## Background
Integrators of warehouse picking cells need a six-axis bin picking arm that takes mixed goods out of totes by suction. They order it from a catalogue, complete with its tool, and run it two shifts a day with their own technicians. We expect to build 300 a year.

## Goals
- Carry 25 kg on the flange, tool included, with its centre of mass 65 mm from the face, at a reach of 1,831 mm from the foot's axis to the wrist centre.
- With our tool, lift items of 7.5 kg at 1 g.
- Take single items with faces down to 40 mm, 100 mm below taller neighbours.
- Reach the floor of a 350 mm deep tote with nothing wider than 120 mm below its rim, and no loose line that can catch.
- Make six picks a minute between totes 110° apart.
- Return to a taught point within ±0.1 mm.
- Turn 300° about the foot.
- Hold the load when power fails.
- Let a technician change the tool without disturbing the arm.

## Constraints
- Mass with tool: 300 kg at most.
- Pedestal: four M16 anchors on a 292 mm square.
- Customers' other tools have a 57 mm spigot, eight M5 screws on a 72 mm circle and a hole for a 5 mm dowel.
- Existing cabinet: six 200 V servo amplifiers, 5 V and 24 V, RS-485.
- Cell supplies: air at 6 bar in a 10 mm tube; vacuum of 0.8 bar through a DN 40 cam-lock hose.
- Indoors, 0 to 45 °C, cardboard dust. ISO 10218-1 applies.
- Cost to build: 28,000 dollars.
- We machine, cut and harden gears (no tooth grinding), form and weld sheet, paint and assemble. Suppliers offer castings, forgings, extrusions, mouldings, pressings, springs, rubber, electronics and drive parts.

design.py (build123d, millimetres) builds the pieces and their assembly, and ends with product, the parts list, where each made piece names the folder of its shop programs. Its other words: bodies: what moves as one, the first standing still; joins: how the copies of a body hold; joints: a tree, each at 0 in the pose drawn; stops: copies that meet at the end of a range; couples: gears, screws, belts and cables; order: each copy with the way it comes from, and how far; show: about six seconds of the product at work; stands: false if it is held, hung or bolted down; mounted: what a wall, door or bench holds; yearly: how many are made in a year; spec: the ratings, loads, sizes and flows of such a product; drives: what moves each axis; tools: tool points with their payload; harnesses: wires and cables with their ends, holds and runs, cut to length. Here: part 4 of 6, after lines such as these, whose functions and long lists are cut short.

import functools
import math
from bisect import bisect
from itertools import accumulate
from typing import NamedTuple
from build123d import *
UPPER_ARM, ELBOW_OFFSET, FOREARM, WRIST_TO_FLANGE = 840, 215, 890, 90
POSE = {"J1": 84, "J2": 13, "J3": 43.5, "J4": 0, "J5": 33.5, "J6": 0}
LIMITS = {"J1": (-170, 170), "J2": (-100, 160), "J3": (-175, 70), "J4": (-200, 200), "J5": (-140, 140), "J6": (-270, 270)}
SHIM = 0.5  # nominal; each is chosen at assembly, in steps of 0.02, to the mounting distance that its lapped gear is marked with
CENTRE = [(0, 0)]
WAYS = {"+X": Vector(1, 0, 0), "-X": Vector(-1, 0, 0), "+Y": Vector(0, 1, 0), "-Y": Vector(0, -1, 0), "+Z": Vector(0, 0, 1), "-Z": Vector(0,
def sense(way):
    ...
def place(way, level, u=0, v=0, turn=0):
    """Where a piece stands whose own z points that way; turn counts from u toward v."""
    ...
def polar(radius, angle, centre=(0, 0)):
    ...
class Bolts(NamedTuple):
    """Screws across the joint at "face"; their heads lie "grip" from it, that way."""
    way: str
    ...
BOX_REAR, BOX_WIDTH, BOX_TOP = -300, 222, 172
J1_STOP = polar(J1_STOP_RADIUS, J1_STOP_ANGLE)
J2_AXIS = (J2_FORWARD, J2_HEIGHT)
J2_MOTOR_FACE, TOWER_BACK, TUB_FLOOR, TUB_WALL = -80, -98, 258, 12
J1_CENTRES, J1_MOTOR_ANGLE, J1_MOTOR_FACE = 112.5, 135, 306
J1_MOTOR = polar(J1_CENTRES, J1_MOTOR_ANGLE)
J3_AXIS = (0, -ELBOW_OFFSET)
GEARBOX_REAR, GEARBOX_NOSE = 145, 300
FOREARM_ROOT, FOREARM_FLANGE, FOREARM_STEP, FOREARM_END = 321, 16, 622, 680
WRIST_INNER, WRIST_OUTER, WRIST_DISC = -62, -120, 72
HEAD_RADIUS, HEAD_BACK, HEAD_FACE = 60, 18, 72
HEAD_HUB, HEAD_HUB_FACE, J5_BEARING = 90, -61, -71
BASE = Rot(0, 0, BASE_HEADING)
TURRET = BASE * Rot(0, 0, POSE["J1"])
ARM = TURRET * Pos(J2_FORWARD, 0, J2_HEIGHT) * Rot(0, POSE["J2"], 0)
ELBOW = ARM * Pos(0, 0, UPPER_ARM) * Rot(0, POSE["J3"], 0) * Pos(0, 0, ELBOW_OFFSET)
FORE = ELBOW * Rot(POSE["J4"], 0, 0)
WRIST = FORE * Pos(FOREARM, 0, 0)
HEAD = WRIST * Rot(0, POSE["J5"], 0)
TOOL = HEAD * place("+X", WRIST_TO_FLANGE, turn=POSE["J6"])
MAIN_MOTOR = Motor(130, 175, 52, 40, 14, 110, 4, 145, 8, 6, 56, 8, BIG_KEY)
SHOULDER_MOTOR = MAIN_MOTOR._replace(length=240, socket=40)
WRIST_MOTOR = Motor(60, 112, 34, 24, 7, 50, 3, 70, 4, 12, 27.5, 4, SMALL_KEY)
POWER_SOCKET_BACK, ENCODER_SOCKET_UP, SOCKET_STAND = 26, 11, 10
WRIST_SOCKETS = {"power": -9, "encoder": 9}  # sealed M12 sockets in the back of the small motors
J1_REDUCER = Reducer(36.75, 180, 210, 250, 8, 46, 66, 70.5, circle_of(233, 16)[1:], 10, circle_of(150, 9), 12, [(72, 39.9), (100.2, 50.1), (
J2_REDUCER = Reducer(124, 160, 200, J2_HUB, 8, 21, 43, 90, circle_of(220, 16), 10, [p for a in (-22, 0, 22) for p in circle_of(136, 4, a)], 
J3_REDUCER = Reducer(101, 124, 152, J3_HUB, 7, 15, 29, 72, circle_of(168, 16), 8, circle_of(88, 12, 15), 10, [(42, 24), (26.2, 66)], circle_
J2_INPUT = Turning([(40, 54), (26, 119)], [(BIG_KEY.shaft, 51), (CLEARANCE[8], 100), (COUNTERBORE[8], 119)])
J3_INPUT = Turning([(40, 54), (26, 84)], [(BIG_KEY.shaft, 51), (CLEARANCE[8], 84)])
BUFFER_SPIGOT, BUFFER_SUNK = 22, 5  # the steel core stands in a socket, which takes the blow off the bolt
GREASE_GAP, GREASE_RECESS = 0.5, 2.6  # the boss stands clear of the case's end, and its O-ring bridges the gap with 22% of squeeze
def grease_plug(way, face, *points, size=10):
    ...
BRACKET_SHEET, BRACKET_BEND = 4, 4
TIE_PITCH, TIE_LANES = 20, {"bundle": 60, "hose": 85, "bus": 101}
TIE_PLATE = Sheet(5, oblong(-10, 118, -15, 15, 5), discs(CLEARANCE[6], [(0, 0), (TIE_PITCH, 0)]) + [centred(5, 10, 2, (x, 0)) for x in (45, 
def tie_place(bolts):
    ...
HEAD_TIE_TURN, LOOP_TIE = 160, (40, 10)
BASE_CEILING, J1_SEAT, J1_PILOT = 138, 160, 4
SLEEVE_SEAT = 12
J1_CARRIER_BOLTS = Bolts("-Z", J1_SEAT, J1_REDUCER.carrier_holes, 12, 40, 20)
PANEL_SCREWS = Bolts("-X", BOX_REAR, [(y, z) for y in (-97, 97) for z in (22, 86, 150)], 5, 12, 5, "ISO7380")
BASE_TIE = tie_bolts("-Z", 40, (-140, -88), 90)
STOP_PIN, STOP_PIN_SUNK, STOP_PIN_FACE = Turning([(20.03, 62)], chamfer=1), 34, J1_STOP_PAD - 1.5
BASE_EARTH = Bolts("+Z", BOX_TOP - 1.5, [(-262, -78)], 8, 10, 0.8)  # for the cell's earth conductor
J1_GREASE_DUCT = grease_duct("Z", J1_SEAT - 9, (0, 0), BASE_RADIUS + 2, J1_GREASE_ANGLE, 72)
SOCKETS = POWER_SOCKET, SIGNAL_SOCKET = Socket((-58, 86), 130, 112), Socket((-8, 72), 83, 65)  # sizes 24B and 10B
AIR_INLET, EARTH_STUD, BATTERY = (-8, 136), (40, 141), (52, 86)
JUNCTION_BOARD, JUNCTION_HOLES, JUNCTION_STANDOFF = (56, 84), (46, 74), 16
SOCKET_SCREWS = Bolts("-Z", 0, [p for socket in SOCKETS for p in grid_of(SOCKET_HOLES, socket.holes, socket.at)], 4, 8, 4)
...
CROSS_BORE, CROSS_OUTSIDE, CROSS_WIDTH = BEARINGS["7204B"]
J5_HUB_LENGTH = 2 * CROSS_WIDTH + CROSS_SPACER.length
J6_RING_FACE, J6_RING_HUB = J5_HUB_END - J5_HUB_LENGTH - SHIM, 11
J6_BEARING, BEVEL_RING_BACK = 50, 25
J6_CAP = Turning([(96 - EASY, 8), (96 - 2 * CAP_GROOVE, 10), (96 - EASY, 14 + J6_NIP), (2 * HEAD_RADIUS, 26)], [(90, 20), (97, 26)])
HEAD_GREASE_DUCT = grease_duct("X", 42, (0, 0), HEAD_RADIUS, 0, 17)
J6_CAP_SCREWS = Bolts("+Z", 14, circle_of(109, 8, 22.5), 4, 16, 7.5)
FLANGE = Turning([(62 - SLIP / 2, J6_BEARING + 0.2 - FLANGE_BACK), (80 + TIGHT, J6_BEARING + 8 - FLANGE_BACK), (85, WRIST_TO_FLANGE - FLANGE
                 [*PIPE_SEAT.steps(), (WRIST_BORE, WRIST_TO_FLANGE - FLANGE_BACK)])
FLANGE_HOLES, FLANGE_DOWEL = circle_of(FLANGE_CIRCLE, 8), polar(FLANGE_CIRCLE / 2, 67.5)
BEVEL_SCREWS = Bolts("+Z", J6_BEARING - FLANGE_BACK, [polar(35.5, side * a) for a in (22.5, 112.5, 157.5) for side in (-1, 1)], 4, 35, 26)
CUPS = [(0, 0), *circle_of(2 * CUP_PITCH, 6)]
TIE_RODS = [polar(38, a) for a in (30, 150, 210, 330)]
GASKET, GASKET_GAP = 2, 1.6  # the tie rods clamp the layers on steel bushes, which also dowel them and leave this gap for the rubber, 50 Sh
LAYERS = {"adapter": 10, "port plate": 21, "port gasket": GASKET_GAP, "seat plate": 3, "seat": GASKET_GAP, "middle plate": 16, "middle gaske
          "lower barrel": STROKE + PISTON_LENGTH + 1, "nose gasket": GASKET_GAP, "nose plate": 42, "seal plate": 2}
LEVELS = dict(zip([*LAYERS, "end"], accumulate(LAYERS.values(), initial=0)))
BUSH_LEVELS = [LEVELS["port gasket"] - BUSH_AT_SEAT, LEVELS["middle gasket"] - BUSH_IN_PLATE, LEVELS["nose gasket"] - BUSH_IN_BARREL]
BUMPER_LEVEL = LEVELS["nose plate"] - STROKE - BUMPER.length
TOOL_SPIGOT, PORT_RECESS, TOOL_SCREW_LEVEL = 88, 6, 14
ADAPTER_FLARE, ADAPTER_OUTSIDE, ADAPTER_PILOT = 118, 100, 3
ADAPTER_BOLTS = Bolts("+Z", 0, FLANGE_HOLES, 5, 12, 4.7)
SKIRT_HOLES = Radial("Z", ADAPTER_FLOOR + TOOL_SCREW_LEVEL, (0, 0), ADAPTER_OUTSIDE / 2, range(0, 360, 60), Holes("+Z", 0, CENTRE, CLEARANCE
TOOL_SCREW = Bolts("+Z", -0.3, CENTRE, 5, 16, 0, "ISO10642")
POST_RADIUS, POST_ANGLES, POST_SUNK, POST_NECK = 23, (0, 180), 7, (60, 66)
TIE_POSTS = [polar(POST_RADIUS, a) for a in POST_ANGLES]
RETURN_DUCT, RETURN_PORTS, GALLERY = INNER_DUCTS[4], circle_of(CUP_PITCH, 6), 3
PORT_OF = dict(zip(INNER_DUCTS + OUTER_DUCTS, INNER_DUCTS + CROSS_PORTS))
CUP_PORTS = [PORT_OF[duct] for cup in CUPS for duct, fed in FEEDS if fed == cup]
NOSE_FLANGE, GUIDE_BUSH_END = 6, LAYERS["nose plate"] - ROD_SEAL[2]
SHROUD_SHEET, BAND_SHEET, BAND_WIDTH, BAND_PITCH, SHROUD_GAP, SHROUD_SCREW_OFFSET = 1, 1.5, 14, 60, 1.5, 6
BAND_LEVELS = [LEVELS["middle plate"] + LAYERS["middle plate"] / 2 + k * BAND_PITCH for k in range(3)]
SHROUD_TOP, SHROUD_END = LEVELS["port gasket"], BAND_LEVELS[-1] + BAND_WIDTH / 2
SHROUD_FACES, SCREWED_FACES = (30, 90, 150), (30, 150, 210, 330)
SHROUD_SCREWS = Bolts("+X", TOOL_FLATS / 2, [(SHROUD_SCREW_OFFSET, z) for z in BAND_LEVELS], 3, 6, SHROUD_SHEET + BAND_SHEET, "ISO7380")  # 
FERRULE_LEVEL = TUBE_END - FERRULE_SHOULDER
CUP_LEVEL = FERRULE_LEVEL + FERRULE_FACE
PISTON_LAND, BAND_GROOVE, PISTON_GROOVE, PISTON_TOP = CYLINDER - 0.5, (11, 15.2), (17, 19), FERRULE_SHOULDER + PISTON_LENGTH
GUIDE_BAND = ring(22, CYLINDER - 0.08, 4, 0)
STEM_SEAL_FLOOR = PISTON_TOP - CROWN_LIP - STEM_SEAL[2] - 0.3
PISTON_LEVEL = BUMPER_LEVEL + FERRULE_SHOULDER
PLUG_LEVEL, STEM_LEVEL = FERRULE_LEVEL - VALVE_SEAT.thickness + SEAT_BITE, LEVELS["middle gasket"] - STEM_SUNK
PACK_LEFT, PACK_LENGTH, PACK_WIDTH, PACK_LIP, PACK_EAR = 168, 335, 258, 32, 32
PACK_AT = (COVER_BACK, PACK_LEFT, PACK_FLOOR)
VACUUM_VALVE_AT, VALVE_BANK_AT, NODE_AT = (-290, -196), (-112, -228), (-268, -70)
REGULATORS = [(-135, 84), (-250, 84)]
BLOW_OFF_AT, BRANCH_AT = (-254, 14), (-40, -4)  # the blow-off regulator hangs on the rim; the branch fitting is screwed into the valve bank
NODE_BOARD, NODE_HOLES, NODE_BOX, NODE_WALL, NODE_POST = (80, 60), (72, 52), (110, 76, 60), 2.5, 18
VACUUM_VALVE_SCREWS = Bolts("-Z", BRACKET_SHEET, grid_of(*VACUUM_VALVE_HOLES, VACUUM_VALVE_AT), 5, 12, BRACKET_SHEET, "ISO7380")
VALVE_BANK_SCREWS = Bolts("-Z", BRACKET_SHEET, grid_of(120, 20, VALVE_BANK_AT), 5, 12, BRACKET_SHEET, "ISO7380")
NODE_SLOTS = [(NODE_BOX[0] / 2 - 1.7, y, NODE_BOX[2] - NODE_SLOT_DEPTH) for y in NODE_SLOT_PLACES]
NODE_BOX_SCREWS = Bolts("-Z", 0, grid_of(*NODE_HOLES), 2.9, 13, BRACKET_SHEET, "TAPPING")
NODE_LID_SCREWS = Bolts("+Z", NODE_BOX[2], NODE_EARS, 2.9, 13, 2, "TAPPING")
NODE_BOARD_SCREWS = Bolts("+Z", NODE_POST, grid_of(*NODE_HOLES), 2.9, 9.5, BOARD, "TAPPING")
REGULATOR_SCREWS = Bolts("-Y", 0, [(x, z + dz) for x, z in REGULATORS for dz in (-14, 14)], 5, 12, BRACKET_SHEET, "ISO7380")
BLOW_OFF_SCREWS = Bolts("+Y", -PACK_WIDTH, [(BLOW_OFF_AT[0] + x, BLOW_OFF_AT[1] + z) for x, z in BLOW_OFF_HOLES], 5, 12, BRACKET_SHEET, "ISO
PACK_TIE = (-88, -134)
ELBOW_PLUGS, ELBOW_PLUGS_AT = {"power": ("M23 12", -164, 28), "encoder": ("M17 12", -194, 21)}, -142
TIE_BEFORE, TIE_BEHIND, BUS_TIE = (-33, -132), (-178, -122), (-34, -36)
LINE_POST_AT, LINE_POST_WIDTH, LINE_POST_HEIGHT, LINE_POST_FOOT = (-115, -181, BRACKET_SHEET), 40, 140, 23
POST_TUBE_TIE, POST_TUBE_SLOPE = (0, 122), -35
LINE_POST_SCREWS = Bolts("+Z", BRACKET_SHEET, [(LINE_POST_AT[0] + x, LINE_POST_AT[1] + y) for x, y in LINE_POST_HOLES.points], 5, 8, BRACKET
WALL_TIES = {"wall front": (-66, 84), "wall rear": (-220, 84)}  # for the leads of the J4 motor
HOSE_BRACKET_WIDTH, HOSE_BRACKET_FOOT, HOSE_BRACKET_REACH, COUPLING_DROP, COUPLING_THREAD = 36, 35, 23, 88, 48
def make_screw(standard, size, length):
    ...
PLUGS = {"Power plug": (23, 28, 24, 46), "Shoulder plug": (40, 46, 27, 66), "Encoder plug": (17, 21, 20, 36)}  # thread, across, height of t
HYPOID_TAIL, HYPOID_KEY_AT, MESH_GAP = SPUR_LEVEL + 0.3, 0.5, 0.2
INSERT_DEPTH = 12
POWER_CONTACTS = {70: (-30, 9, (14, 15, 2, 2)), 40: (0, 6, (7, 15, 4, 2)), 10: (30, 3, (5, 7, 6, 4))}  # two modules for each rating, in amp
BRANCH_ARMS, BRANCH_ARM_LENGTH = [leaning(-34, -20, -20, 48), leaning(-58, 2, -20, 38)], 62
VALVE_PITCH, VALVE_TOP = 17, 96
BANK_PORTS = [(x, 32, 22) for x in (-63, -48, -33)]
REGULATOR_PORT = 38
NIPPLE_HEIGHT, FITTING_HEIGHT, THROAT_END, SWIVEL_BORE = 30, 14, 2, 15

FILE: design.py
# ================================================================ where each copy stands, and on which body
PANEL = BASE * place("+X", BOX_REAR - CONNECTOR_PLATE.thickness)
PACK = ELBOW * Pos(*PACK_AT)
NODE = PACK * Pos(*NODE_AT, BRACKET_SHEET)
VACUUM_VALVE = PACK * Pos(*VACUUM_VALVE_AT, BRACKET_SHEET)
VALVE_BANK = PACK * Pos(*VALVE_BANK_AT, BRACKET_SHEET)
LINE_POST = PACK * Pos(*LINE_POST_AT)
BLOW_OFF = PACK * place("-Y", -PACK_WIDTH, *BLOW_OFF_AT)
BRANCH = VALVE_BANK * Pos(*BRANCH_AT)
LOOP_FRAME = ARM * place("-Y", ARM_TIES[1].level(TIE_PLATE.thickness), *ARM_TIES[1].points[0])
HOSE_BRACKET = ELBOW * Pos(ELBOW_TIE.points[0][0] + TIE_PITCH / 2, ELBOW_TIE.points[0][1] + HOSE_BRACKET_REACH, ELBOW_TIE.level(TIE_PLATE.thickness)) * Rot(0, 180, 0)
COUPLING = HOSE_BRACKET * place("+Y", -BRACKET_SHEET, 0, COUPLING_DROP, 90)
J1_GEAR_FRAME = TURRET * Pos(0, 0, J1_GEAR_LEVEL)
SPINDLE_FRAME = FORE * place("+X", SPINDLE_REAR)
J4_FLANGE_FRAME = FORE * place("+X", J4_FLANGE_BACK)
J4_RING_FRAME = FORE * place("+X", J4_RING_LEVEL)
SPLIT_GEAR_FRAME = J4_RING_FRAME * place("+Z", -SPLIT_WEB, turn=SPLIT_TURN)
SEAL_RING_FRAME = ELBOW * place("+X", GEARBOX_NOSE - SEAL_RING_SCREWS.face)
J6_CAP_FRAME = HEAD * place("+X", HEAD_FACE - J6_CAP_SCREWS.face)
FLANGE_FRAME = TOOL * Pos(0, 0, -FLANGE.length)
PORT_LEVEL = LEVELS["port plate"] + PORT_RECESS
PORT_FACE = TOOL * place("-Z", PORT_LEVEL)
SLIDES = [f"cup {k + 1}" for k in range(len(CUPS))]

# Angles at which the gears stand in mesh
J1_TURN = J1_PINION_TEETH.meshed(J1_MOTOR, J1_GEAR_TEETH, (0, 0), 0)
J4_LAY_TURN = J4_PINION_TEETH.meshed(J4_LAYSHAFT_AT, J4_RING_TEETH, (0, 0), POSE["J4"] + SPLIT_TURN / 2)
J4_TURN = PINION_TEETH.meshed(J4_MOTOR, J4_WHEEL_TEETH, J4_LAYSHAFT_AT, J4_LAY_TURN)
J5_TURN = PINION_TEETH.meshed(J5_MOTOR, WHEEL_TEETH, J5_PINION_AT, 0)
J6_LAY_TURN = PINION_TEETH.meshed(J6_LAYSHAFT_AT, WHEEL_TEETH, J6_PINION_AT, 0)
J6_TURN = PINION_TEETH.meshed(J6_MOTOR, WHEEL_TEETH, J6_LAYSHAFT_AT, J6_LAY_TURN)


class Mount(NamedTuple):
    """A motor in its place."""
    kind: str
    body: str
    frame: Location
    way: str
    face: float
    centre: tuple
    sockets: float = 0
    shaft: float = 0

    @property
    def stator(self):
        return self.frame * place(self.way, self.face, *self.centre, self.sockets)

    @property
    def rotor(self):
        return self.frame * place(self.way, self.face, *self.centre, self.shaft)

    def on_shaft(self, distance):
        return self.rotor * place("-Z", -distance)


MOTORS = {"Main": (MAIN_MOTOR, "AC servo motor 200 V 2 kW 7 N m at 10 A, to 5000 rpm, 130 frame, with 24 V brake and absolute encoder", (6200, 2300, 2200, 500)),
          "Shoulder": (SHOULDER_MOTOR, "AC servo motor 200 V 3 kW 14.3 N m at 20 A, to 4500 rpm, 130 frame, with 24 V brake and absolute encoder", (9300, 3500, 2400, 500)),
          "Wrist": (WRIST_MOTOR, "AC servo motor 200 V 0.5 kW 1.2 N m, to 5000 rpm, 60 frame, IP67, with 24 V brake and absolute encoder", (950, 330, 400, 90))}
MOUNTS = {"J1": Mount("Main", "turret", TURRET, "+Z", J1_MOTOR_FACE, J1_MOTOR, 180 + 45, J1_TURN),
          "J2": Mount("Shoulder", "turret", TURRET, "+Y", J2_MOTOR_FACE, J2_AXIS, 270),
          "J3": Mount("Main", "elbow", ELBOW, "+Y", J3_MOTOR_FACE, J3_AXIS, 0),
          "J4": Mount("Wrist", "elbow", ELBOW, "-X", COVER_BACK, J4_MOTOR, J4_MOTOR_TURN, J4_TURN),
          "J5": Mount("Wrist", "forearm", WRIST, "-X", PLATE_BACK, J5_MOTOR, 0, J5_TURN),
          "J6": Mount("Wrist", "forearm", WRIST, "-X", BLOCK_BACK, J6_MOTOR, 0, J6_TURN)}
MOTOR_PARTS = ("stator", "rotor", "brake", "encoder")
PLUG_TAILS = {"J1": (-65, 0), "J2": (270, 210), "J3": (180, 180)}  # how the power plug and the encoder plug are turned
PLUGGED = {"Power plug": ["J1", "J3"], "Shoulder plug": ["J2"], "Encoder plug": ["J1", "J2", "J3"]}
# Reducer: sizes, the carrier's body and place, the case's body and place, its name, and the grams of carrier, case and input
REDUCERS = {
    "J1": (J1_REDUCER, "base", BASE * Pos(0, 0, J1_SEAT), "turret", TURRET * place("+Z", J1_SEAT, turn=J1_MOTOR_ANGLE),
           "hollow cycloidal reducer with main bearings, RV-120C size, 36.75:1, 1176 N m", (10500, 8000, 1200)),
    "J2": (J2_REDUCER, "turret", TURRET * place("-Y", J2_SEAT, *J2_AXIS), "upper arm", ARM * place("-Y", J2_SEAT),
           "cycloidal reducer with main bearings, RV-160N size, 124:1, 1600 N m", (12000, 9800, 550)),
    "J3": (J3_REDUCER, "elbow", ELBOW * place("-Y", J3_SEAT, *J3_AXIS), "upper arm", ARM * place("-Y", J3_SEAT, 0, UPPER_ARM),
           "cycloidal reducer with main bearings, RV-60N size, 101:1, 600 N m", (5000, 3800, 450)),
}


def motor_copy(joint, part):
    kind = MOUNTS[joint].kind
    return f"{kind} {part}-{[j for j, m in MOUNTS.items() if m.kind == kind].index(joint) + 1}"


def plug_place(joint, name):
    motor = MOTORS[MOUNTS[joint].kind][0]
    height = motor.length + (ENCODER_SOCKET_UP if name == "Encoder plug" else -POWER_SOCKET_BACK)
    return MOUNTS[joint].stator * place("+X", motor.frame / 2 + SOCKET_STAND, 0, height, PLUG_TAILS[joint][name == "Encoder plug"])


def plugs_on(joint):
    """Name and number of a large motor's power plug and encoder plug."""
    return [(name, joints.index(joint) + 1) for name, joints in PLUGGED.items() if joint in joints]


def on_j4_layshaft(x):
    return ELBOW * place("+X", x, *J4_LAYSHAFT_AT, J4_LAY_TURN)


def on_j6_layshaft(x):
    return WRIST * place("+X", x, *J6_LAYSHAFT_AT, J6_LAY_TURN)


def on_pinions(x, body=None, way="+X"):
    return [(body or own, WRIST * place(way, x, *centre)) for own, centre in (("J5 pinion", J5_PINION_AT), ("J6 pinion", J6_PINION_AT))]


def on_slides(z, body=None, way="+Z"):
    return [(body or slide, TOOL * place(way, z, *cup)) for slide, cup in zip(SLIDES, CUPS)]


def on_tool(layer, rubber=0):
    """A layer in its place; a rubber one is drawn as thick as it is cut."""
    return [("flange", TOOL * Pos(0, 0, LEVELS[layer] - max(0, rubber - LAYERS[layer]) / 2))]

# Bearing: its size, then for each the body of the inner ring, the body of the outer ring and the place
RACES = {
    "J4 bearing": ("71820", [("forearm", "elbow", ELBOW * place("+X", x)) for x in (J4_REAR_BEARING, J4_FRONT_BEARING)]),
    "J5 bearing": ("J5", [("head", "forearm", None)]),
    "J6 bearing": ("RA8008", [("flange", "head", HEAD * place("+X", J6_BEARING))]),
    "Pinion bearing": ("7201B", [(body, "forearm", at) for x in (PINION_FRONT_BEARING, PINION_REAR_BEARING) for body, at in on_pinions(x)]),
    "J4 pinion bearing": ("6001", [("J4 layshaft", "elbow", on_j4_layshaft(GEARBOX_FLOOR + 8))]),
    "J4 wheel bearing": ("6802", [("J4 layshaft", "elbow", on_j4_layshaft(J4_LAYSHAFT_REAR))]),
    "Layshaft bearing": ("6800", [("J6 layshaft", "forearm", on_j6_layshaft(x)) for x in (J6_LAYSHAFT_REAR, PLATE_BACK + 4)]),
    "Cross bearing": ("7204B", [("cross shaft", "head", HEAD * place("-Y", J5_HUB_END - z)) for z in (0, J5_HUB_LENGTH - CROSS_WIDTH)]),
}
TIES = [("base", BASE, BASE_TIE), ("turret", TURRET, TURRET_TIE), *(("upper arm", ARM, tie) for tie in ARM_TIES), ("elbow", ELBOW, ELBOW_TIE), ("turret", TURRET, FLANK_TIE)]
STOPS = [*(("turret", TURRET, stop) for stop in TURRET_STOPS), *(("upper arm", ARM, stop) for stop in ARM_STOPS)]


def end_screw(size, length, standard="captive"):
    return Bolts("+Z", 0, CENTRE, size, length, 0, standard)


def plugged(body, frame, duct):
    return body, frame * duct.places()[0], grease_plug("+Z", 0, *CENTRE)


# Screws: body, frame and pattern
SCREWS = {
    "J1 carrier bolt": [("base", BASE, J1_CARRIER_BOLTS)],
    "J1 case bolt": [("turret", TURRET, J1_CASE_BOLTS)],
    "J1 gear bolt": [("J1 gear", J1_GEAR_FRAME, J1_GEAR_BOLTS)],
    "J1 pinion screw": [("J1 rotor", MOUNTS["J1"].on_shaft(MAIN_MOTOR.collar + J1_PINION.length), end_screw(8, 16))],
    "J2 draw bolt": [("J2 rotor", MOUNTS["J2"].on_shaft(MAIN_MOTOR.collar + J2_INPUT.inside[1][1]), end_screw(8, 65, "ISO4762"))],
    "J3 draw bolt": [("J3 rotor", MOUNTS["J3"].on_shaft(MAIN_MOTOR.collar + J3_INPUT.length), end_screw(8, 50, "ISO4762"))],
    "J2 carrier bolt": [("turret", TURRET, J2_CARRIER_BOLTS)],
    "J2 case bolt": [("upper arm", ARM, J2_CASE_BOLTS)],
    "J3 carrier bolt": [("elbow", ELBOW, J3_CARRIER_BOLTS)],
    "J3 case bolt": [("upper arm", ARM, J3_CASE_BOLTS)],
    "Main motor bolt": [("turret", TURRET, J1_MOTOR_BOLTS), ("turret", TURRET, J2_MOTOR_BOLTS), ("elbow", ELBOW, J3_MOTOR_BOLTS)],
    "Wrist motor screw": [("elbow", ELBOW, J4_MOTOR_BOLTS), ("forearm", WRIST, J5_MOTOR_BOLTS), ("forearm", WRIST, J6_MOTOR_BOLTS)],
    "Gear screw": [*((f"{j} rotor", MOUNTS[j].on_shaft(WRIST_MOTOR.collar + PINION.length), end_screw(4, 8)) for j in ("J4", "J5", "J6")),
                   ("J6 layshaft", on_j6_layshaft(SPUR_LEVEL + WHEEL_TEETH.end), end_screw(4, 8)), *((*copy, end_screw(4, 8)) for copy in on_pinions(SPUR_LEVEL, way="-X"))],
    "Split gear screw": [("forearm", J4_RING_FRAME, SPLIT_SCREWS)],
    "Cross shaft screw": [("cross shaft", HEAD * place("-Y", J6_RING_FACE - J6_RING_HUB), end_screw(8, 16))],
    "Tie plate screw": [*TIES[:3], TIES[5], ("turret", TURRET, SHOULDER_BRACKET_BOLTS)],
    "Long tie screw": [(body, frame, bolts._replace(length=bolts.length + BRACKET_SHEET, grip=bolts.grip + BRACKET_SHEET)) for body, frame, bolts in TIES[3:5]],
    "Buffer bolt": STOPS[:len(TURRET_STOPS)],
    "Arm buffer bolt": STOPS[len(TURRET_STOPS):],
    "Panel screw": [("base", BASE, PANEL_SCREWS)],
    "Socket screw": [("base", PANEL, SOCKET_SCREWS)],
    "Battery screw": [("base", PANEL, BATTERY_SCREWS)],
    "Junction screw": [("base", PANEL, JUNCTION_SCREWS)],
    "Earth screw": [("base", PANEL, EARTH_SCREW)],
    "Base earth screw": [("base", BASE, BASE_EARTH)],
    "Gearbox screw": [("elbow", ELBOW, COVER_SCREWS)],
    "Seal ring screw": [("elbow", SEAL_RING_FRAME, SEAL_RING_SCREWS)],
    "Side cover screw": [("elbow", ELBOW, SIDE_COVER_SCREWS)],
    "Grease plug": [("turret", TURRET, J1_GREASE_PLUG), ("turret", TURRET, J1_GREASE_OUTLET), plugged("turret", TURRET, J2_GREASE_DUCT),
                    *(("upper arm", ARM, plug) for plug, *_ in ARM_INLETS), plugged("elbow", ELBOW, J3_GREASE_DUCT), ("elbow", ELBOW, J4_GREASE_PLUG),
                    *(("forearm", WRIST, plug) for plug in WRIST_GREASE_PLUGS), plugged("head", HEAD, HEAD_GREASE_DUCT), ("elbow", ELBOW, J4_GREASE_OUTLET),
                    plugged("base", BASE, J1_GREASE_DUCT), ("forearm", WRIST, SPUR_GREASE_OUTLET)],
    "Small grease plug": [("forearm", WRIST, SPUR_GREASE_PLUG)],
    "Spindle bolt": [("forearm", J4_FLANGE_FRAME, SPINDLE_BOLTS)],
    "Forearm bolt": [("forearm", FORE, FOREARM_BOLTS)],
    "Forearm cover screw": [("forearm", FORE, HATCH_SCREWS)],
    "Wrist bolt": [("forearm", WRIST, WRIST_BOLTS)],
    "Motor plate screw": [("forearm", WRIST, PLATE_SCREWS)],
    "Gear block screw": [("forearm", WRIST, BLOCK_SCREWS)],
    "J5 bearing screw": [("forearm", WRIST, J5_BEARING_SCREWS)],
    "J5 hub bolt": [("head", HEAD, J5_HUB_BOLTS)],
    "Wrist cover screw": [("forearm", WRIST, WRIST_COVER_SCREWS)],
    "J6 cap screw": [("head", J6_CAP_FRAME, J6_CAP_SCREWS)],
    "Bevel screw": [("flange", FLANGE_FRAME, BEVEL_SCREWS)],
    "Adapter bolt": [("flange", TOOL, ADAPTER_BOLTS)],
    "Tool screw": [("flange", TOOL * Pos(0, 0, -ADAPTER_PILOT) * at, TOOL_SCREW) for at in SKIRT_HOLES.places()],
    "Shroud screw": [("flange", TOOL * Rot(0, 0, a), SHROUD_SCREWS) for a in SCREWED_FACES],
    "Pack bolt": [("elbow", ELBOW, PACK_BOLTS), ("elbow", ELBOW, CHEEK_BOLTS)],
    "Line post screw": [("elbow", PACK, LINE_POST_SCREWS)],
    "Valve screw": [("elbow", PACK, bolts) for bolts in (VACUUM_VALVE_SCREWS, VALVE_BANK_SCREWS, REGULATOR_SCREWS, BLOW_OFF_SCREWS)],
    "Node box screw": [("elbow", NODE, NODE_BOX_SCREWS), ("elbow", NODE, NODE_LID_SCREWS)],
    "Node board screw": [("elbow", NODE, NODE_BOARD_SCREWS)],
}
TIE_ROD_LENGTH, TIE_ROD_END = 210, LEVELS["end"] + 7
LAYOUT = {
    "Base": [("base", BASE)],
    "J1 sleeve": [("base", BASE * Pos(0, 0, J1_SEAT - SLEEVE_SEAT))],
    "Connector plate": [("base", PANEL)],
    **dict.fromkeys(("Power socket housing", "Power socket insert"), [("base", PANEL * place("-Z", 0, *POWER_SOCKET.at))]),
    **dict.fromkeys(("Socket housing", "Socket insert"), [("base", PANEL * place("-Z", 0, *SIGNAL_SOCKET.at))]),
    "Air bulkhead": [("base", PANEL * place("-Z", 0, *AIR_INLET))],
    "Bulkhead nut": [("base", PANEL * Pos(*AIR_INLET, CONNECTOR_PLATE.thickness))],
    "Earth lock washer": [("base", PANEL * Pos(*EARTH_STUD, EARTH_SCREW.face))],
    "Base lock washer": [("base", BASE * Pos(*BASE_EARTH.points[0], BASE_EARTH.face))],
    "Battery box": [("base", PANEL * place("-Z", 0, *BATTERY))],
    "Lead bush": [("base", PANEL * Pos(*BATTERY))],
    "Standoff": [("base", PANEL * Pos(*p)) for p in BATTERY_SCREWS.points],
    "Junction board": [("base", PANEL * Pos(*BATTERY, JUNCTION_STANDOFF))],
    "Tie plate": [(body, frame * tie_place(bolts)) for body, frame, bolts in TIES],
    "Stop pin": [("base", BASE * Pos(*J1_STOP, STOP_PIN_FACE - STOP_PIN_SUNK))],
    "Buffer": [(body, frame * place(stop.way, stop.level(-BUFFER_SUNK), *stop.points[0])) for body, frame, stop in STOPS],
    "Turret": [("turret", TURRET)],
    "J1 seal": [("turret", TURRET * place("-Z", 284))],
    "J1 input": [("J1 gear", TURRET * Pos(0, 0, J1_INPUT_LEVEL))],
    "J1 centre gear": [("J1 gear", J1_GEAR_FRAME)],
    "J1 pinion": [("J1 rotor", MOUNTS["J1"].on_shaft(MAIN_MOTOR.collar))],
    "J2 input": [("J2 rotor", MOUNTS["J2"].on_shaft(MAIN_MOTOR.collar))],
    "J3 input": [("J3 rotor", MOUNTS["J3"].on_shaft(MAIN_MOTOR.collar))],
    "Input seal": [(MOUNTS[j].body, MOUNTS[j].on_shaft(MAIN_MOTOR.pilot_depth)) for j in ("J2", "J3")],
    "Shoulder bracket": [("turret", TURRET * Pos(*SHOULDER_BRACKET_AT))],
    "Upper arm": [("upper arm", ARM)],
    "Grease seal": [("upper arm", ARM * place("-Y", case_end - (GREASE_GAP + GREASE_RECESS) / 2, *plug.points[0])) for plug, *_, case_end in ARM_INLETS],
    "Elbow housing": [("elbow", ELBOW)],
    "Gearbox cover": [("elbow", ELBOW)],
    "Side cover": [("elbow", ELBOW)],
    "Side socket": [("elbow", ELBOW * place("+Y", SIDE_COVER_TOP, *SIDE_SOCKET))],
    "Side cap": [("elbow", ELBOW * place("+Y", SIDE_CAP_FACE, *SIDE_CAP))],
    "J4 spacer": [("elbow", ELBOW * place("+X", J4_FRONT_BEARING - J4_SPACER.length))],
    "J4 inner spacer": [("forearm", FORE * place("+X", J4_FRONT_BEARING - J4_SPACER.length))],
    "J4 seal ring": [("elbow", SEAL_RING_FRAME)],
    "J4 ring seal": [("elbow", SEAL_RING_FRAME * Pos(0, 0, SEAL_RING.outside[0][1] + 1))],
    "J4 front seal": [("elbow", SEAL_RING_FRAME * place("-Z", SEAL_RING.length))],
    "J4 rear seal": [("elbow", ELBOW * place("+X", COVER_BACK))],
    "J4 layshaft": [("J4 layshaft", on_j4_layshaft(J4_LAYSHAFT_REAR))],
    "J4 wheel": [("J4 layshaft", on_j4_layshaft(GEARBOX_REAR + LAYSHAFT_SLEEVE.length))],
    "Wheel key": [("J4 layshaft", on_j4_layshaft(J4_LAYSHAFT_REAR + J4_LAYSHAFT_KEY_AT))],
    "J4 spindle": [("forearm", SPINDLE_FRAME)],
    "Spindle key": [("forearm", SPINDLE_FRAME * Pos(0, 0, SPINDLE_KEY_AT))],
    "Spindle bush": [("forearm", SPINDLE_FRAME * Pos(0, 0, -SPINDLE_BUSH.outside[0][1]))],
    "J4 flange": [("forearm", J4_FLANGE_FRAME)],
    "J4 ring gear": [("forearm", J4_RING_FRAME)],
    "J4 split gear": [("forearm", SPLIT_GEAR_FRAME)],
    "Split gear pin": [("forearm", SPLIT_GEAR_FRAME * Pos(*p)) for p in SPLIT_PINS],
    "Split gear spring": [("forearm", J4_RING_FRAME * Rot(0, 0, a) * place("-Y", 0, SPRING_RADIUS, SPRING_POCKET - SPRING / 2)) for a in SPRING_ANGLES],
    "Gear spacer": [("forearm", J4_RING_FRAME * Pos(0, 0, RING_GEAR_LENGTH))],
    "Spindle nut": [("forearm", FORE * place("-X", J4_RING_LEVEL))],
    "Forearm": [("forearm", FORE)],
    "Forearm cover": [("forearm", FORE * place("-Z", HATCH_FACE, *HATCH_AT))],
    "Guide pipe": [("forearm", FORE * place("+X", PIPE_REAR))],
    "Pipe bush": [(body, frame * Pos(0, 0, -PIPE_BUSH.outside[0][1])) for body, frame in (("forearm", FORE * place("+X", PIPE_REAR)), ("flange", FLANGE_FRAME))],
    "Wrist bush": [("forearm", FORE * place("-X", FOREARM_STEP + WRIST_BUSH_COLLAR))],
    "Pipe collar": [("forearm", FORE * place("+X", COLLAR_BACK))],
    "Wrist case": [("forearm", WRIST)],
    "Wrist cover": [("forearm", WRIST * place("-Y", WRIST_OUTER))],
    "Motor plate": [("forearm", WRIST)],
    "Gear block": [("forearm", WRIST)],
    "Dowel": [*(("elbow", ELBOW * place("+X", GEARBOX_REAR - 8, *p)) for p in COVER_DOWELS), *(("forearm", WRIST * place("+X", PLATE_BACK - 8, *p)) for p in BLOCK_DOWELS),
              ("flange", TOOL * Pos(*FLANGE_DOWEL, -8))],
    "Wrist dowel": [("forearm", WRIST * place("+X", PLATE_BACK - 6, *p)) for p in WRIST_DOWELS],
    "J3 dowel": [("elbow", ELBOW * place("-Y", J3_SEAT, *p)) for p in J3_DOWELS],
    "Wrist pinion": [*((f"{j} rotor", MOUNTS[j].on_shaft(WRIST_MOTOR.collar)) for j in ("J4", "J5", "J6")), ("J6 layshaft", on_j6_layshaft(SPUR_LEVEL - PINION_TEETH.start))],
    "Wrist wheel": [*on_pinions(SPUR_LEVEL), ("J6 layshaft", on_j6_layshaft(BLOCK_BACK + SPUR_OUT))],
    "Small key": [("J6 layshaft", on_j6_layshaft(J6_LAYSHAFT_REAR + J6_PINION_KEY_AT))],
    "Long key": [*on_pinions(HYPOID_TAIL + HYPOID_KEY_AT), ("J6 layshaft", on_j6_layshaft(J6_LAYSHAFT_REAR + J6_WHEEL_KEY_AT))],
    "J6 layshaft": [("J6 layshaft", on_j6_layshaft(J6_LAYSHAFT_REAR))],
    "Layshaft spacer": [("J6 layshaft", on_j6_layshaft(x)) for x in (J6_LAYSHAFT_REAR + 5, PLATE_BACK + 9)],
    "Layshaft sleeve": [("J4 layshaft", on_j4_layshaft(GEARBOX_REAR))],
    "J5 hypoid pinion": on_pinions(HYPOID_TAIL)[:1],
    "J6 hypoid pinion": on_pinions(HYPOID_TAIL)[1:],
    "Needle bearing": on_pinions(NEEDLE_REAR, "forearm"),
    "Pinion shim": on_pinions(PINION_SHOULDER, "forearm"),
    "Bearing keeper": on_pinions(GEAR_ROOM_FLOOR, "forearm"),
    "Pinion nut": on_pinions(PINION_REAR_BEARING, way="-X"),
    "J5 seal": [("forearm", WRIST * place("-Y", J5_BEARING + J5_SEAL_SEAT))],
    "Wrist head": [("head", HEAD)],
    "J5 hub": [("head", HEAD * place("-Y", J5_HUB_END))],
    "J5 hypoid ring": [("head", HEAD * place("-Y", J5_RING_FACE))],
    "J5 ring shim": [("head", HEAD * place("-Y", J5_SHIM_FACE))],
    "Cross shim": [("cross shaft", HEAD * place("-Y", y + SHIM)) for y in (J5_HUB_END, J6_RING_FACE)],
    "Cross spacer": [("cross shaft", HEAD * place("-Y", J5_HUB_END - CROSS_WIDTH))],
    "J6 hypoid ring": [("cross shaft", HEAD * place("-Y", J6_RING_FACE))],
    "Bevel pinion": [("cross shaft", HEAD * place("+Y", J5_HUB_END))],
    "J6 cap": [("head", J6_CAP_FRAME)],
    "J6 cap seal": [("head", J6_CAP_FRAME * Pos(0, 0, J6_CAP.outside[0][1] + 1))],
    "J6 front seal": [("head", J6_CAP_FRAME * place("-Z", J6_CAP.length))],
    "J6 rear seal": [("head", HEAD * place("+X", BEVEL_RING_BACK - 5))],
    "Tool flange": [("flange", FLANGE_FRAME)],
    "Bevel ring": [("flange", TOOL * Pos(0, 0, BEVEL_RING_BACK - WRIST_TO_FLANGE))],
    "Bevel ring shim": [("flange", TOOL * Pos(0, 0, J6_BEARING - SHIM - WRIST_TO_FLANGE))],
    "Tool adapter": [("flange", TOOL * Pos(0, 0, -ADAPTER_PILOT))],
    **{layer.capitalize(): on_tool(layer) for layer in LAYERS if layer.endswith(("plate", "barrel"))},
    "Port gasket": on_tool("port gasket", GASKET) + on_tool("seat", GASKET),
    "Barrel gasket": on_tool("middle gasket", GASKET) + on_tool("nose gasket", GASKET),
    "Stack bush": [("flange", TOOL * Pos(*p, z)) for z in BUSH_LEVELS for p in TIE_RODS],
    "Shroud": [("flange", TOOL * place("+Z", SHROUD_TOP, turn=turn)) for turn in (0, 180)],
    "Shroud band": [("flange", TOOL * place("+Z", z - BAND_WIDTH / 2, turn=turn)) for z in BAND_LEVELS for turn in (0, 180)],
    "Tie rod": [("flange", TOOL * Pos(*p, TIE_ROD_END)) for p in TIE_RODS],
    "Tie rod nut": [("flange", TOOL * Pos(*p, LEVELS["end"])) for p in TIE_RODS],
    "Swivel body": [("flange", PORT_FACE)],
    "Swivel spigot": [("hose swivel", PORT_FACE)],
    "Throttle fitting": [("flange", TOOL * place("-Z", PORT_LEVEL, *p)) for p in CUP_PORTS],
    "Air fitting": [("flange", TOOL * place("-Z", PORT_LEVEL, *PORT_OF[RETURN_DUCT]))],
    "Tie post": [("flange", TOOL * place("-Z", PORT_LEVEL + POST_SUNK, *p)) for p in TIE_POSTS],
    "Vacuum stem": on_slides(STEM_LEVEL, "flange"),
    "Stem plug": on_slides(PLUG_LEVEL, "flange", "-Z"),
    "Guide bush": on_slides(LEVELS["nose plate"] + GUIDE_BUSH_END, "flange", "-Z"),
    "Rod seal": on_slides(LEVELS["seal plate"], "flange", "-Z"),  # lips toward the air
    "Vacuum tube": on_slides(BUMPER_LEVEL),
    "Piston": on_slides(PISTON_LEVEL, way="-Z"),
    "Piston ring": on_slides(PISTON_LEVEL - sum(PISTON_GROOVE) / 2),
    "Guide band": on_slides(PISTON_LEVEL - (sum(BAND_GROOVE) + GUIDE_BAND.length) / 2),

    "Stem seal": on_slides(PISTON_LEVEL - STEM_SEAL_FLOOR, way="-Z"),
    "Valve seat": on_slides(FERRULE_LEVEL, way="-Z"),
    "Bumper": on_slides(BUMPER_LEVEL),
    "Cup ferrule": on_slides(FERRULE_LEVEL),
    "Bellows cup": on_slides(CUP_LEVEL),
    "Pack bracket": [("elbow", PACK)],
    "Line post": [("elbow", LINE_POST)],
    "Vacuum valve": [("elbow", VACUUM_VALVE)],
    "Valve bank": [("elbow", VALVE_BANK)],
    "Regulator": [("elbow", PACK * place("+Y", 0, *p, 90)) for p in REGULATORS],
    "Blow-off regulator": [("elbow", BLOW_OFF)],
    "Branch fitting": [("elbow", BRANCH)],
    "Loop plate": [("upper arm", LOOP_FRAME)],
    "Hose bracket": [("elbow", HOSE_BRACKET)],
    "Supply coupling": [("elbow", COUPLING)],
    "Coupling nut": [("elbow", COUPLING * Pos(0, 0, BRACKET_SHEET))],
    "Node box": [("elbow", NODE)],
    "Node grommet": [("elbow", NODE * Pos(*at)) for at in NODE_SLOTS[::2]],
    "Small node grommet": [("elbow", NODE * Pos(*NODE_SLOTS[1]))],
    "Node lid": [("elbow", NODE * Pos(0, 0, NODE_BOX[2]))],
    "Node board": [("elbow", NODE * Pos(0, 0, NODE_POST))],
    **{f"{kind} {part}": [(f"{j} rotor", m.rotor) if part == "rotor" else (m.body, m.stator) for j, m in MOUNTS.items() if m.kind == kind] for kind in MOTORS for part in MOTOR_PARTS},
    **{name: [(MOUNTS[j].body, plug_place(j, name)) for j in joints] for name, joints in PLUGGED.items()},
    **{f"{j} carrier": [row[1:3]] for j, row in REDUCERS.items()},
    **{f"{j} case": [row[3:5]] for j, row in REDUCERS.items()},
    **{f"{j} case seal": [(row[3], row[4] * Pos(0, 0, row[0].flange_end + 2.1))] for j, row in REDUCERS.items()},
    **{f"{name} inner": [(body, at or HEAD * place("-Y", J5_BEARING)) for body, _, at in rows] for name, (_, rows) in RACES.items()},
    **{f"{name} outer": [(body, at or WRIST * place("-Y", J5_BEARING)) for _, body, at in rows] for name, (_, rows) in RACES.items()},
    **{name: [(body, frame * at) for body, frame, bolts in rows for at in bolts.places()] for name, rows in SCREWS.items()},
}


def placed(name, piece):
    return [at * piece for _, at in LAYOUT[name]]


def screws(name):
    bolts = SCREWS[name][0][2]
    return placed(name, make_screw(bolts.standard, bolts.size, bolts.length))


def copies(name, *numbers):
    return [f"{name}-{n}" for n in numbers or range(1, len(LAYOUT[name]) + 1)]


def point(frame, *at):
    return [round(v, 3) for v in (frame * Pos(*at)).position]


def heading(frame, *way):
    return [round(v, 6) for v in ((frame * Pos(*way)).position - frame.position).normalized()]


# ================================================================ wiring and hoses
# The controller stands in its own cabinet, with the six servo amplifiers, the brake outputs and the stop circuit that cuts both.
#   200 V three-phase, one amplifier for each axis: power socket -> "Arm" harness -> U V W and PE of each motor, with PE as thick as a phase
#     J2: 20 A rated, 49 A peak, on 6 mm2 and contacts of 70 A; J1 and J3: 10 A, 29 and 25 A peak, on 2.5 mm2 and contacts of 40 and 30 A; J4 to J6: 2.5 A, 7.3 A peak, on contacts of 10 A
#   24 V brake outputs, 0.8 A for J1 to J3 and 0.3 A for J4 to J6: power socket -> "Arm" harness -> each brake, which holds without power
#   J5 and J6 go on from the elbow in the "Forearm power" and "Forearm encoder" harnesses, which are renewed by themselves
#   5 V, 0.6 A: signal socket -> junction board, where the 6 V backup battery joins -> one screened cable of twisted pairs to each encoder
#   Screens: each encoder cable's drain has a pin at both ends, and the junction board earths it on the connector plate; the bus cable's goes to the signal socket's earth contact
#   24 V, 0.5 A and RS-485: signal socket -> "Signal" harness -> node board, whose transistors switch seven cup valves and the vacuum valve, which is open without current
#   Air: bulkhead -> first regulator, 3 bar -> valve bank, whose stations 1 to 7 work cups 1 to 7; second regulator, 2 bar -> station 8, which has no coil -> the common return side
#     The bank's branch fitting -> the vacuum valve's pilot, and through the blow-off regulator, 0.5 bar, to its blow-off port
#   Vacuum: from the cell's generator -> supply coupling -> large hose -> vacuum valve -> nine tubes in one sleeve through forearm and wrist -> swivel -> the cups that are out
BUS_NETS, VACUUM_NETS = ["24V_IN", "0V", "BUS_A", "BUS_B", "SCREEN"], ["+24V", "VALVE8", "0V", "SWITCH"]  # the vacuum valve's M8 plug is pinned to IEC 60947-5-2
VALVE_NETS = ["+24V", *(f"VALVE{n}" for n in range(1, 8))]
DATA_NETS = [f"{axis}_{line}" for axis in LIMITS for line in "AB"]
CONTROLLER_NETS = ["5V_IN", "GND", *DATA_NETS]
ENCODER_GROUPS = {"arm": ("J1", "J2", "J3"), "wrist": ("J4", "J5", "J6")}
FOREARM_AXES = ("J5", "J6")
ENCODER_CORES = {axis: ["+5V", "GND", f"{axis}_A", f"{axis}_B", "BAT", "SCREEN"] for axis in LIMITS}
ENCODER_NETS = {group: [net for axis in axes for net in ENCODER_CORES[axis]] for group, axes in ENCODER_GROUPS.items()}
MOTOR_WIRES = {"Main": ("2.5 mm2", 10, "AWG22", 0.8), "Shoulder": ("6 mm2", 20, "0.5 mm2", 0.8), "Wrist": ("0.5 mm2", 2.5, "AWG22", 0.3)}  # size and amps of a phase, and of the brake
POWER_PINS = {"Main": (1, 2, 6, 3, 4, 5), "Shoulder": (1, 2, 3, 4, 5, 6), "Wrist": (1, 2, 3, 6, 4, 5)}  # U, V, W, PE and brake: the earth contact is the third of an M23 plug, the fourth of an M40, the sixth of an M12
COLOURS = ["red", "black", "green", "yellow", "white", "blue", "brown", "grey"]
LINES = {"bundle": (20, 26), "hose": (10, 10), "bus": (5.3, 13)}  # the three lines that run up the arm: diameter inside, and outside in their conduits
SUPPLY_HOSE, PACK_HOSE, THIN_HOSE, PILOT_TUBE = 45, 8, 6, 4
PILOT_BUNDLE = 10.2
STATION_FITTINGS = [(copy, at) for name in ("Throttle fitting", "Air fitting") for copy, (_, at) in zip(copies(name), LAYOUT[name])]  # where the tube of each station ends
# A bundle's face of the line post, its bow in the wrist, and its lengths in pipe and wrist; for each tube its station, with the lengths to the valve and to the tool
PILOT_TUBES = {"Left": (1, [(-190, 26, 32), (-95, 28, 56)], (626, 362), [(1, 130, 53), (2, 125, 50), (3, 125, 44), (4, 128, 48)]),
               "Right": (-1, [(-190, -21, 32), (-95, -28, 56)], (624, 364), [(5, 190, 50), (6, 195, 44), (7, 215, 48), (8, 220, 53)])}


def end(on, by, frame, at, out, row=None, **words):
    return {"on": on, "by": by, "at": point(frame, *at), "out": heading(frame, *WAYS[out]), **({"row": heading(frame, *WAYS[row])} if row else {}), **words}


def hold(frame, at, along, **words):
    return {"at": point(frame, *at), "along": heading(frame, *along), **words}


def on_bridge(copy, frame, bridge, d):
    x, y, _, top = bridge
    return hold(frame, (x, y, top + d / 2), (1, 0, 0), tie=copy)


def led(frame, *points):
    return [point(frame, *p) for p in points]


def ties_of(line):
    """Where one of the three lines is tied, from the base to the elbow."""
    bare, rest = (TIE_PLATE.thickness + d / 2 for d in LINES[line])
    ties = {name: hold(frame, (TIE_LANES[line], 0, bare if name in ("base", "turret", "flank") else rest), (0, 1, 0), tie=plate)
            for name, plate, (_, frame) in zip(("base", "turret", "arm foot", "arm head", "elbow", "flank"), copies("Tie plate"), LAYOUT["Tie plate"])}
    return {**ties, "shoulder": hold(LAYOUT["Shoulder bracket"][0][1], (0, SHOULDER_LANES[line], rest), (1, 0, 0), tie="Shoulder bracket-1")}


def through_j1(line, length, x, y):
    lane = BASE_TIE.points[0][1] + TIE_LANES[line]
    return ["base", length, *led(BASE, (-60, lane, 40)), *led(TURRET, (x, y, 130), (x, y, 300), (x - 18, y - 32, 330 + TIE_LANES[line])), "turret"]


def round_tower(upper, lower, out):
    """Round the back of the turret's tower, and down its flank under the sweep of the upper arm."""
    return [upper, *led(TURRET, (-158 - out / 5, -102, 385 + out), (-136 - out, -136, 360)), "flank",
            lower, *led(TURRET, (-104 - out, -146, 256 - out / 3), (-50 - out / 2, -156 - out / 2, 242 - out / 2.5)), "shoulder"]


def over_j2(length, out):
    """A loop over the hub of the upper arm."""
    return [length, *led(TURRET, (80 - out, -205 - out / 2, 238), (50 - out, -284, 300)), *led(ARM, (-110 - out, -284, 0)), "arm foot"]


def up_arm(length, out):
    """Up the arm's back."""
    return [length, *led(ARM, (-160 - out, -268 + out / 4, 320), (-182 - out, -254 + out / 4, 560))]


def over_j3(length, *points):
    return [length, *led(ARM, *points), *led(ELBOW, (296, -130, -170)), "elbow"]


def motor_ends(joint):
    if joint in PLUG_TAILS:
        return {f"{joint} {what}": end(motor_copy(joint, part), f"M{PLUGS[plug][0]} 6", plug_place(joint, plug), (PLUGS[plug][3], 0, PLUGS[plug][2]), "+X", drawn=f"{plug}-{number}")
                for what, part, (plug, number) in zip(("power", "encoder"), ("brake", "encoder"), plugs_on(joint))}
    return {f"{joint} {what}": end(motor_copy(joint, "encoder"), by, MOUNTS[joint].stator, (0, WRIST_SOCKETS[what], WRIST_MOTOR.length + WRIST_MOTOR.cap + SOCKET_STAND), "+Z",
                                   keyed=f"sleeve marked {joint}")
            for what, by in (("power", "M12 power 6"), ("encoder", "M12 8"))}


def pins(plug, before=0, count=6):
    return [f"{plug}.{before + pin}" for pin in range(1, count + 1)]


def power_pins(joint, plug, before=0):
    return [f"{plug}.{before + pin}" for pin in POWER_PINS[MOUNTS[joint].kind]]


def motor_wires(joint, starts, finishes):
    size, amps, thin, brake = MOTOR_WIRES[MOUNTS[joint].kind]
    cores = [*((f"{joint}_{phase}", f"{size} {colour}", amps) for phase, colour in zip("UVW", ("red", "white", "black"))), ("PE", f"{size} green-yellow", 0),
             (f"{joint}_BRAKE", f"{thin} yellow", brake), (f"{joint}_BRAKE_RETURN", f"{thin} blue", brake)]
    return [[net, start, finish, f"{wire} PTFE flex", load] for (net, wire, load), start, finish in zip(cores, starts, finishes)]


def encoder_cable(joint, start, first, finish, last=0):
    return {"kind": "3x2x0.14 screened twisted-pair robot cable", "d": 4, "from": start, "to": finish,
            "cores": [[net, str(first + n + 1), str(last + n + 1), COLOURS[n], 0.1 * (n < 2)] for n, net in enumerate(ENCODER_CORES[joint])]}


def sleeved(*via, cover="sleeve"):
    return {"via": list(via), "cover": cover}


def elbow_plug(what, out, mate):
    kind, lane, d = ELBOW_PLUGS[what]
    return {"body": "elbow", "by": kind, "at": point(PACK, ELBOW_PLUGS_AT, lane, -d / 2 - 0.5), "out": heading(PACK, *WAYS[out]), "mates": mate, "after": LAST_BEFORE_WIRING}


def far_end(joint, what):
    """The plug at which the arm's harness hands a motor's lines on, and the pins before them."""
    return (f"forearm {what}", 6 * FOREARM_AXES.index(joint)) if joint in FOREARM_AXES else (f"{joint} {what}", 0)


def forearm_harness(what, side, lengths):
    """Power and encoder lines lie as two thin bundles between the J4 spindle and the guide pipe, round which they wind as the forearm turns."""
    behind, rising, winding, *tails = lengths
    lane = 4 * side
    along_pipe = [(x, *polar(PIPE / 2 + 6, side * angle - 90)) for x, angle in ((SPINDLE_REAR, 75), (210, 85), (285, 35), (COLLAR_FRONT, 14))]
    lines = [(joint, "elbow", 6 * k, joint) for k, joint in enumerate(FOREARM_AXES)]
    on_pack = {"tie": "Pack bracket-1", "after": LAST_BEFORE_WIRING}
    return {
        "name": f"Forearm {what}", "after": "Forearm bolt-1",  # laid with its plugs on, before the guide pipe goes in
        "ends": {"elbow": elbow_plug(what, "-X", f"Arm.forearm {what}"), **{joint: {**motor_ends(joint)[f"{joint} {what}"], "after": "Pipe bush-1"} for joint in FOREARM_AXES}},
        "holds": {"behind": hold(PACK, (*polar(lane, 90, TIE_BEHIND), -4), (1, 0, 0), **on_pack), "pack": hold(PACK, (*polar(lane, 0, PACK_TIE), BRACKET_SHEET + 4), (0, 1, 0), **on_pack),
                  "forearm": on_bridge("Forearm-1", FORE * Pos(0, lane, 0), FOREARM_BRIDGE, 8)},
        "runs": [sleeved("elbow", behind, *led(ELBOW, (-104 - 2 * lane, 16 - lane, -90)), "behind", rising, *led(ELBOW, (-8 - lane, 72, -94), (20, 96 + lane, -92), (45 + lane, 76, -75)), "pack",
                         winding, *led(ELBOW, (55 + lane, -6, -62), (88, 5 * lane, -36), *along_pipe), "forearm"),
                 *(["forearm", tail, joint] for joint, tail in zip(FOREARM_AXES, tails))],
        **({"wires": [wire for joint, plug, before, _ in lines for wire in motor_wires(joint, power_pins(joint, plug, before), power_pins(joint, joint))]} if what == "power" else {"cables": [encoder_cable(*line) for line in lines]}),
    }


def hose(name, kind, d, first, last, *via, **words):
    return {"name": name, "after": LAST_BEFORE_WIRING, "ends": {"in": first, "out": last}, "runs": [["in", *via, "out"]], "cables": [{"kind": kind, "d": d, "from": "in", "to": "out"}], **words}


def socket_end(socket, count, amps, along=0):
    return end(f"{socket} housing-1", f"heavy-duty {count}", LAYOUT[f"{socket} insert"][0][1], (0, along, -INSERT_DEPTH), "-Z", drawn=f"{socket} insert-1", amps=amps, keyed="coding pins")


def regulator_port(number, way):
    return end(f"Regulator-{number}", "fitting", LAYOUT["Regulator"][number - 1][1], (sense(way) * REGULATOR_PORT, 0, 19), way)


def bank_port(number):
    return end("Valve bank-1", "fitting", VALVE_BANK, BANK_PORTS[number], "+Y")


def branch_port(number):
    return end("Branch fitting-1", "fitting", BRANCH * BRANCH_ARMS[number], (0, 0, BRANCH_ARM_LENGTH), "+Z")


def through_pipe(y, z):
    return led(ELBOW, *((x, y, z) for x in (PIPE_REAR, PIPE_REAR + 40, FOREARM_ROOT, HATCH_AT[0], FOREARM_STEP - 30)))


def pilot_tubes(side):
    """Four tubes in a sleeve, beside the vacuum bundle. They are tied to the line post, the wrist bush and a post of the tool, and part beyond the first and last tie."""
    face, bow, (in_pipe, in_wrist), tubes = PILOT_TUBES[side]
    post, (slope_x, slope_z) = list(PILOT_TUBES).index(side), polar(1, POST_TUBE_SLOPE)
    beside, on_post = polar(21.5, POST_ANGLES[post] + 20), face * (BRACKET_SHEET + PILOT_BUNDLE) / 2 - BRACKET_SHEET / 2
    behind = [(POST_TUBE_TIE[0] - 30 * slope_x, on_post, POST_TUBE_TIE[1] - 30 * slope_z)]
    over = [(0, -30, LINE_POST_HEIGHT + 34), (-32, -20, LINE_POST_HEIGHT + 24)]  # from the stations ahead of the post
    lane = polar((BUSH_BORE - PILOT_BUNDLE) / 2, BUSH_LANES[post])
    ends, runs = {}, [sleeved("pack fork", in_pipe, *through_pipe(*lane), "bush", in_wrist, *led(WRIST, *bow), *led(HEAD, (10, *beside)), "tool fork", cover="white sleeve")]
    for station, tail, stub in tubes:
        x, (fitting, at) = (station - 4.5) * VALVE_PITCH, STATION_FITTINGS[station - 1]
        ends[f"station {station}"] = end("Valve bank-1", "fitting", VALVE_BANK, (x, 8, VALVE_TOP), "+Z")
        ends[f"port {station}"] = end(fitting, "fitting", at, (0, 0, FITTING_HEIGHT), "+Z")
        runs += [[f"station {station}", tail, point(VALVE_BANK, x, 8, VALVE_TOP + 36), *led(LINE_POST, *over * (x > 0), *behind), "pack fork"],
                 ["tool fork", stub, f"port {station}"]]
    return {"name": f"{side} pilot tubes", "after": "Adapter bolt-1", "ends": ends, "runs": runs,
            "holds": {"pack fork": hold(LINE_POST, (POST_TUBE_TIE[0], on_post, POST_TUBE_TIE[1]), (slope_x, 0, slope_z), tie="Line post-1"),
                      "bush": hold(FORE, (FOREARM_STEP + WRIST_BUSH_COLLAR - BUSH_TIES.level, *lane), (1, 0, 0), tie="Wrist bush-1"),
                      "tool fork": hold(TOOL, (*beside, PORT_LEVEL + POST_SUNK - sum(POST_NECK) / 2), (0, 0, 1), tie=f"Tie post-{post + 1}")},
            "cables": [{"kind": f"{COLOURS[station - 1]} PU hose", "d": PILOT_TUBE, "from": f"station {station}", "to": f"port {station}"} for station, *_ in tubes]}


LAST_BEFORE_WIRING = "Tool screw-6"
POWER_MODULES = {70: 5, 40: 8, 10: 24}
POWER_SLACK = {70: (228, (-215, -62, 128)), 40: (212, (-215, -76, 104)), 10: (205, (-220, -88, 80))}  # lets the connector plate come off, and is bowed aside, clear of the floor
SUPPLY_PINS = {"J1": pins("power 40", 0, 4) + pins("power 10", 18, 2), "J2": pins("power 70", 0, 4) + pins("power 10", 20, 2), "J3": pins("power 40", 4, 4) + pins("power 10", 22, 2),
               **{joint: pins("power 10", 6 * k) for k, joint in enumerate(ENCODER_GROUPS["wrist"])}}
ARM_HARNESS = {
    "name": "Arm", "after": LAST_BEFORE_WIRING,
    "ends": {**{f"power {amps}": socket_end("Power socket", count, amps, POWER_CONTACTS[amps][0]) for amps, count in POWER_MODULES.items()},
             "arm encoders": {"board": "Junction board-1", "ref": "J2"}, "wrist encoders": {"board": "Junction board-1", "ref": "J4"},
             "earth": end("Connector plate-1", "ring M5", PANEL, (*EARTH_STUD, CONNECTOR_PLATE.thickness), "+X", "+Z"),
             **{name: plug for joint in MOUNTS if joint not in FOREARM_AXES for name, plug in motor_ends(joint).items()},
             **{f"forearm {what}": elbow_plug(what, "+X", f"Forearm {what}.elbow") for what in ELBOW_PLUGS}},
    "holds": {**ties_of("bundle"), "turret fork": hold(TURRET, (-124, -72, 392), (1, 0, 0.27)), "elbow fork": hold(ELBOW, (180, 112, -128), (1, 0, 0)),
              **{name: hold(PACK, (x, -BRACKET_SHEET - 4, z), (1, 0, 0), tie="Pack bracket-1") for name, (x, z) in WALL_TIES.items()},
              "pack": hold(PACK, (*TIE_BEFORE, -5), (0, 1, 0), tie="Pack bracket-1"), "tub": on_bridge("Turret-1", TURRET, TURRET_BRIDGE, 9),
              "arm head": hold(LOOP_FRAME, (*LOOP_TIE, BRACKET_SHEET + LINES["bundle"][1] / 2 + 1), (1, 0, 0), tie="Loop plate-1")},
    "runs": [
        *(sleeved(f"power {amps}", length, *led(BASE, bow), "base") for amps, (length, bow) in POWER_SLACK.items()), sleeved("arm encoders", 210, "base"), sleeved("wrist encoders", 220, "base"),
        ["power 70", 225, *led(BASE, (-240, -20, 125), (-262, 70, 138)), "earth"],
        sleeved(*through_j1("bundle", 570, -8, 6), 45, "turret fork"),
        sleeved("turret fork", 135, *led(TURRET, (-160, -55, 378), (-145, -20, 375)), "J1 power"),
        ["turret fork", 215, *led(TURRET, (-170, -60, 400), (-130, -70, 470)), "J1 encoder"],
        sleeved("turret fork", 245, *led(TURRET, (-164, -58, 350), (-110, -56, 314)), "tub"),
        sleeved("tub", 210, *led(TURRET, (65, -20, 318)), "J2 power"), ["tub", 320, *led(TURRET, (100, -20, 318), (135, 100, 328)), "J2 encoder"],
        sleeved("turret fork", *round_tower(165, 190, 0)),
        sleeved("shoulder", *over_j2(525, 0), *up_arm(672, 0), *led(ARM, (-165, -250, 665), (-118, -249, 704)), "arm head",
                *over_j3(675, (50, -280, 680), (180, -330, 690), (295, -300, 730), (310, -215, 720)), cover="conduit 21"),
        sleeved("elbow", 220, *led(ELBOW, (292, 60, -142), (250, 106, -128)), "elbow fork"),
        sleeved("elbow fork", 110, "J3 power"), ["elbow fork", 115, "J3 encoder"],
        sleeved("elbow fork", 250, *led(ELBOW, (120, 102, -120), (92, 96, -77), (100, 135, -15)), "wall front", 156, "wall rear"),
        sleeved("wall rear", 172, *led(ELBOW, (-130, 122, 30)), "J4 power"), ["wall rear", 182, *led(ELBOW, (-136, 118, 32)), "J4 encoder"],
        sleeved("elbow fork", 150, *led(ELBOW, (135, 100, -132), (104, 72, -104)), "pack"),
        sleeved("pack", 65, "forearm power"), sleeved("pack", 100, "forearm encoder"),
    ],
    "wires": [["PE", "power 70.5", "earth.1", "6 mm2 green-yellow"], *(wire for joint in MOUNTS for wire in motor_wires(joint, SUPPLY_PINS[joint], power_pins(joint, *far_end(joint, "power"))))],
    "cables": [encoder_cable(joint, f"{group} encoders", 6 * k, *far_end(joint, "encoder")) for group, axes in ENCODER_GROUPS.items() for k, joint in enumerate(axes)],
}
GROMMETS = [hold(NODE, at, (1, 0, 0), by=grommet) for at, grommet in zip(NODE_SLOTS, ("Node grommet-1", "Small node grommet-1", "Node grommet-2"))]
SIGNAL_HARNESS = {
    "name": "Signal", "after": LAST_BEFORE_WIRING,
    "ends": {"signal": socket_end("Socket", 42, 10), "junction": {"board": "Junction board-1", "ref": "J1"}, "node": {"board": "Node board-1", "ref": "J1"},
             "jacket": {"by": "strip", "body": "elbow", **hold(NODE * Pos(-10, 0, 0), NODE_SLOTS[2], (-1, 0, 0))}},
    "holds": {**ties_of("bus"), "pack": hold(PACK, (*BUS_TIE, -LINES["bus"][0] / 2), (1, 0, 0), tie="Pack bracket-1"), "grommet": GROMMETS[2]},
    "runs": [{"via": ["signal", 140, *led(BASE, (-235, 20, 95)), "junction"], "cover": "twisted"},
             ["signal", 215, *through_j1("bus", 635, 16, -8), *round_tower(210, 248, 41)],
             {"via": ["shoulder", *over_j2(550, 36), *up_arm(630, 36), "arm head", *over_j3(755, (-150, -248, 806), (-32, -244, 828), (141, -232, 815))], "cover": "grey conduit 10"},
             ["elbow", 350, *led(ELBOW, (325, 60, -150), (250, 100, -148), (150, 134, -100)), "pack", 235, *led(ELBOW, (40, 104, -92), (0, 102, -50)), "grommet", 10, "jacket"],
             ["jacket", 42, "node"]],
    "wires": [*([net, f"signal.{pin}", f"junction.{pin}", f"AWG{22 if pin < 3 else 26} {COLOURS[(pin - 1) % 8]}", 0.6 * (pin < 3)] for pin, net in enumerate(CONTROLLER_NETS, 1)),
              *([net, f"jacket.{n + 1}", f"node.{n + 1}", f"AWG24 {COLOURS[n]}", 0.5 * (n < 2)] for n, net in enumerate(BUS_NETS))],
    "cables": [{"kind": "2x2x0.25 screened twisted-pair robot cable", "d": LINES["bus"][0], "from": "signal", "to": "jacket",
                "cores": [[net, str(42 if net == "SCREEN" else n + 21), str(n + 1), COLOURS[n], 0.5 * (n < 2)] for n, net in enumerate(BUS_NETS)]}],
}
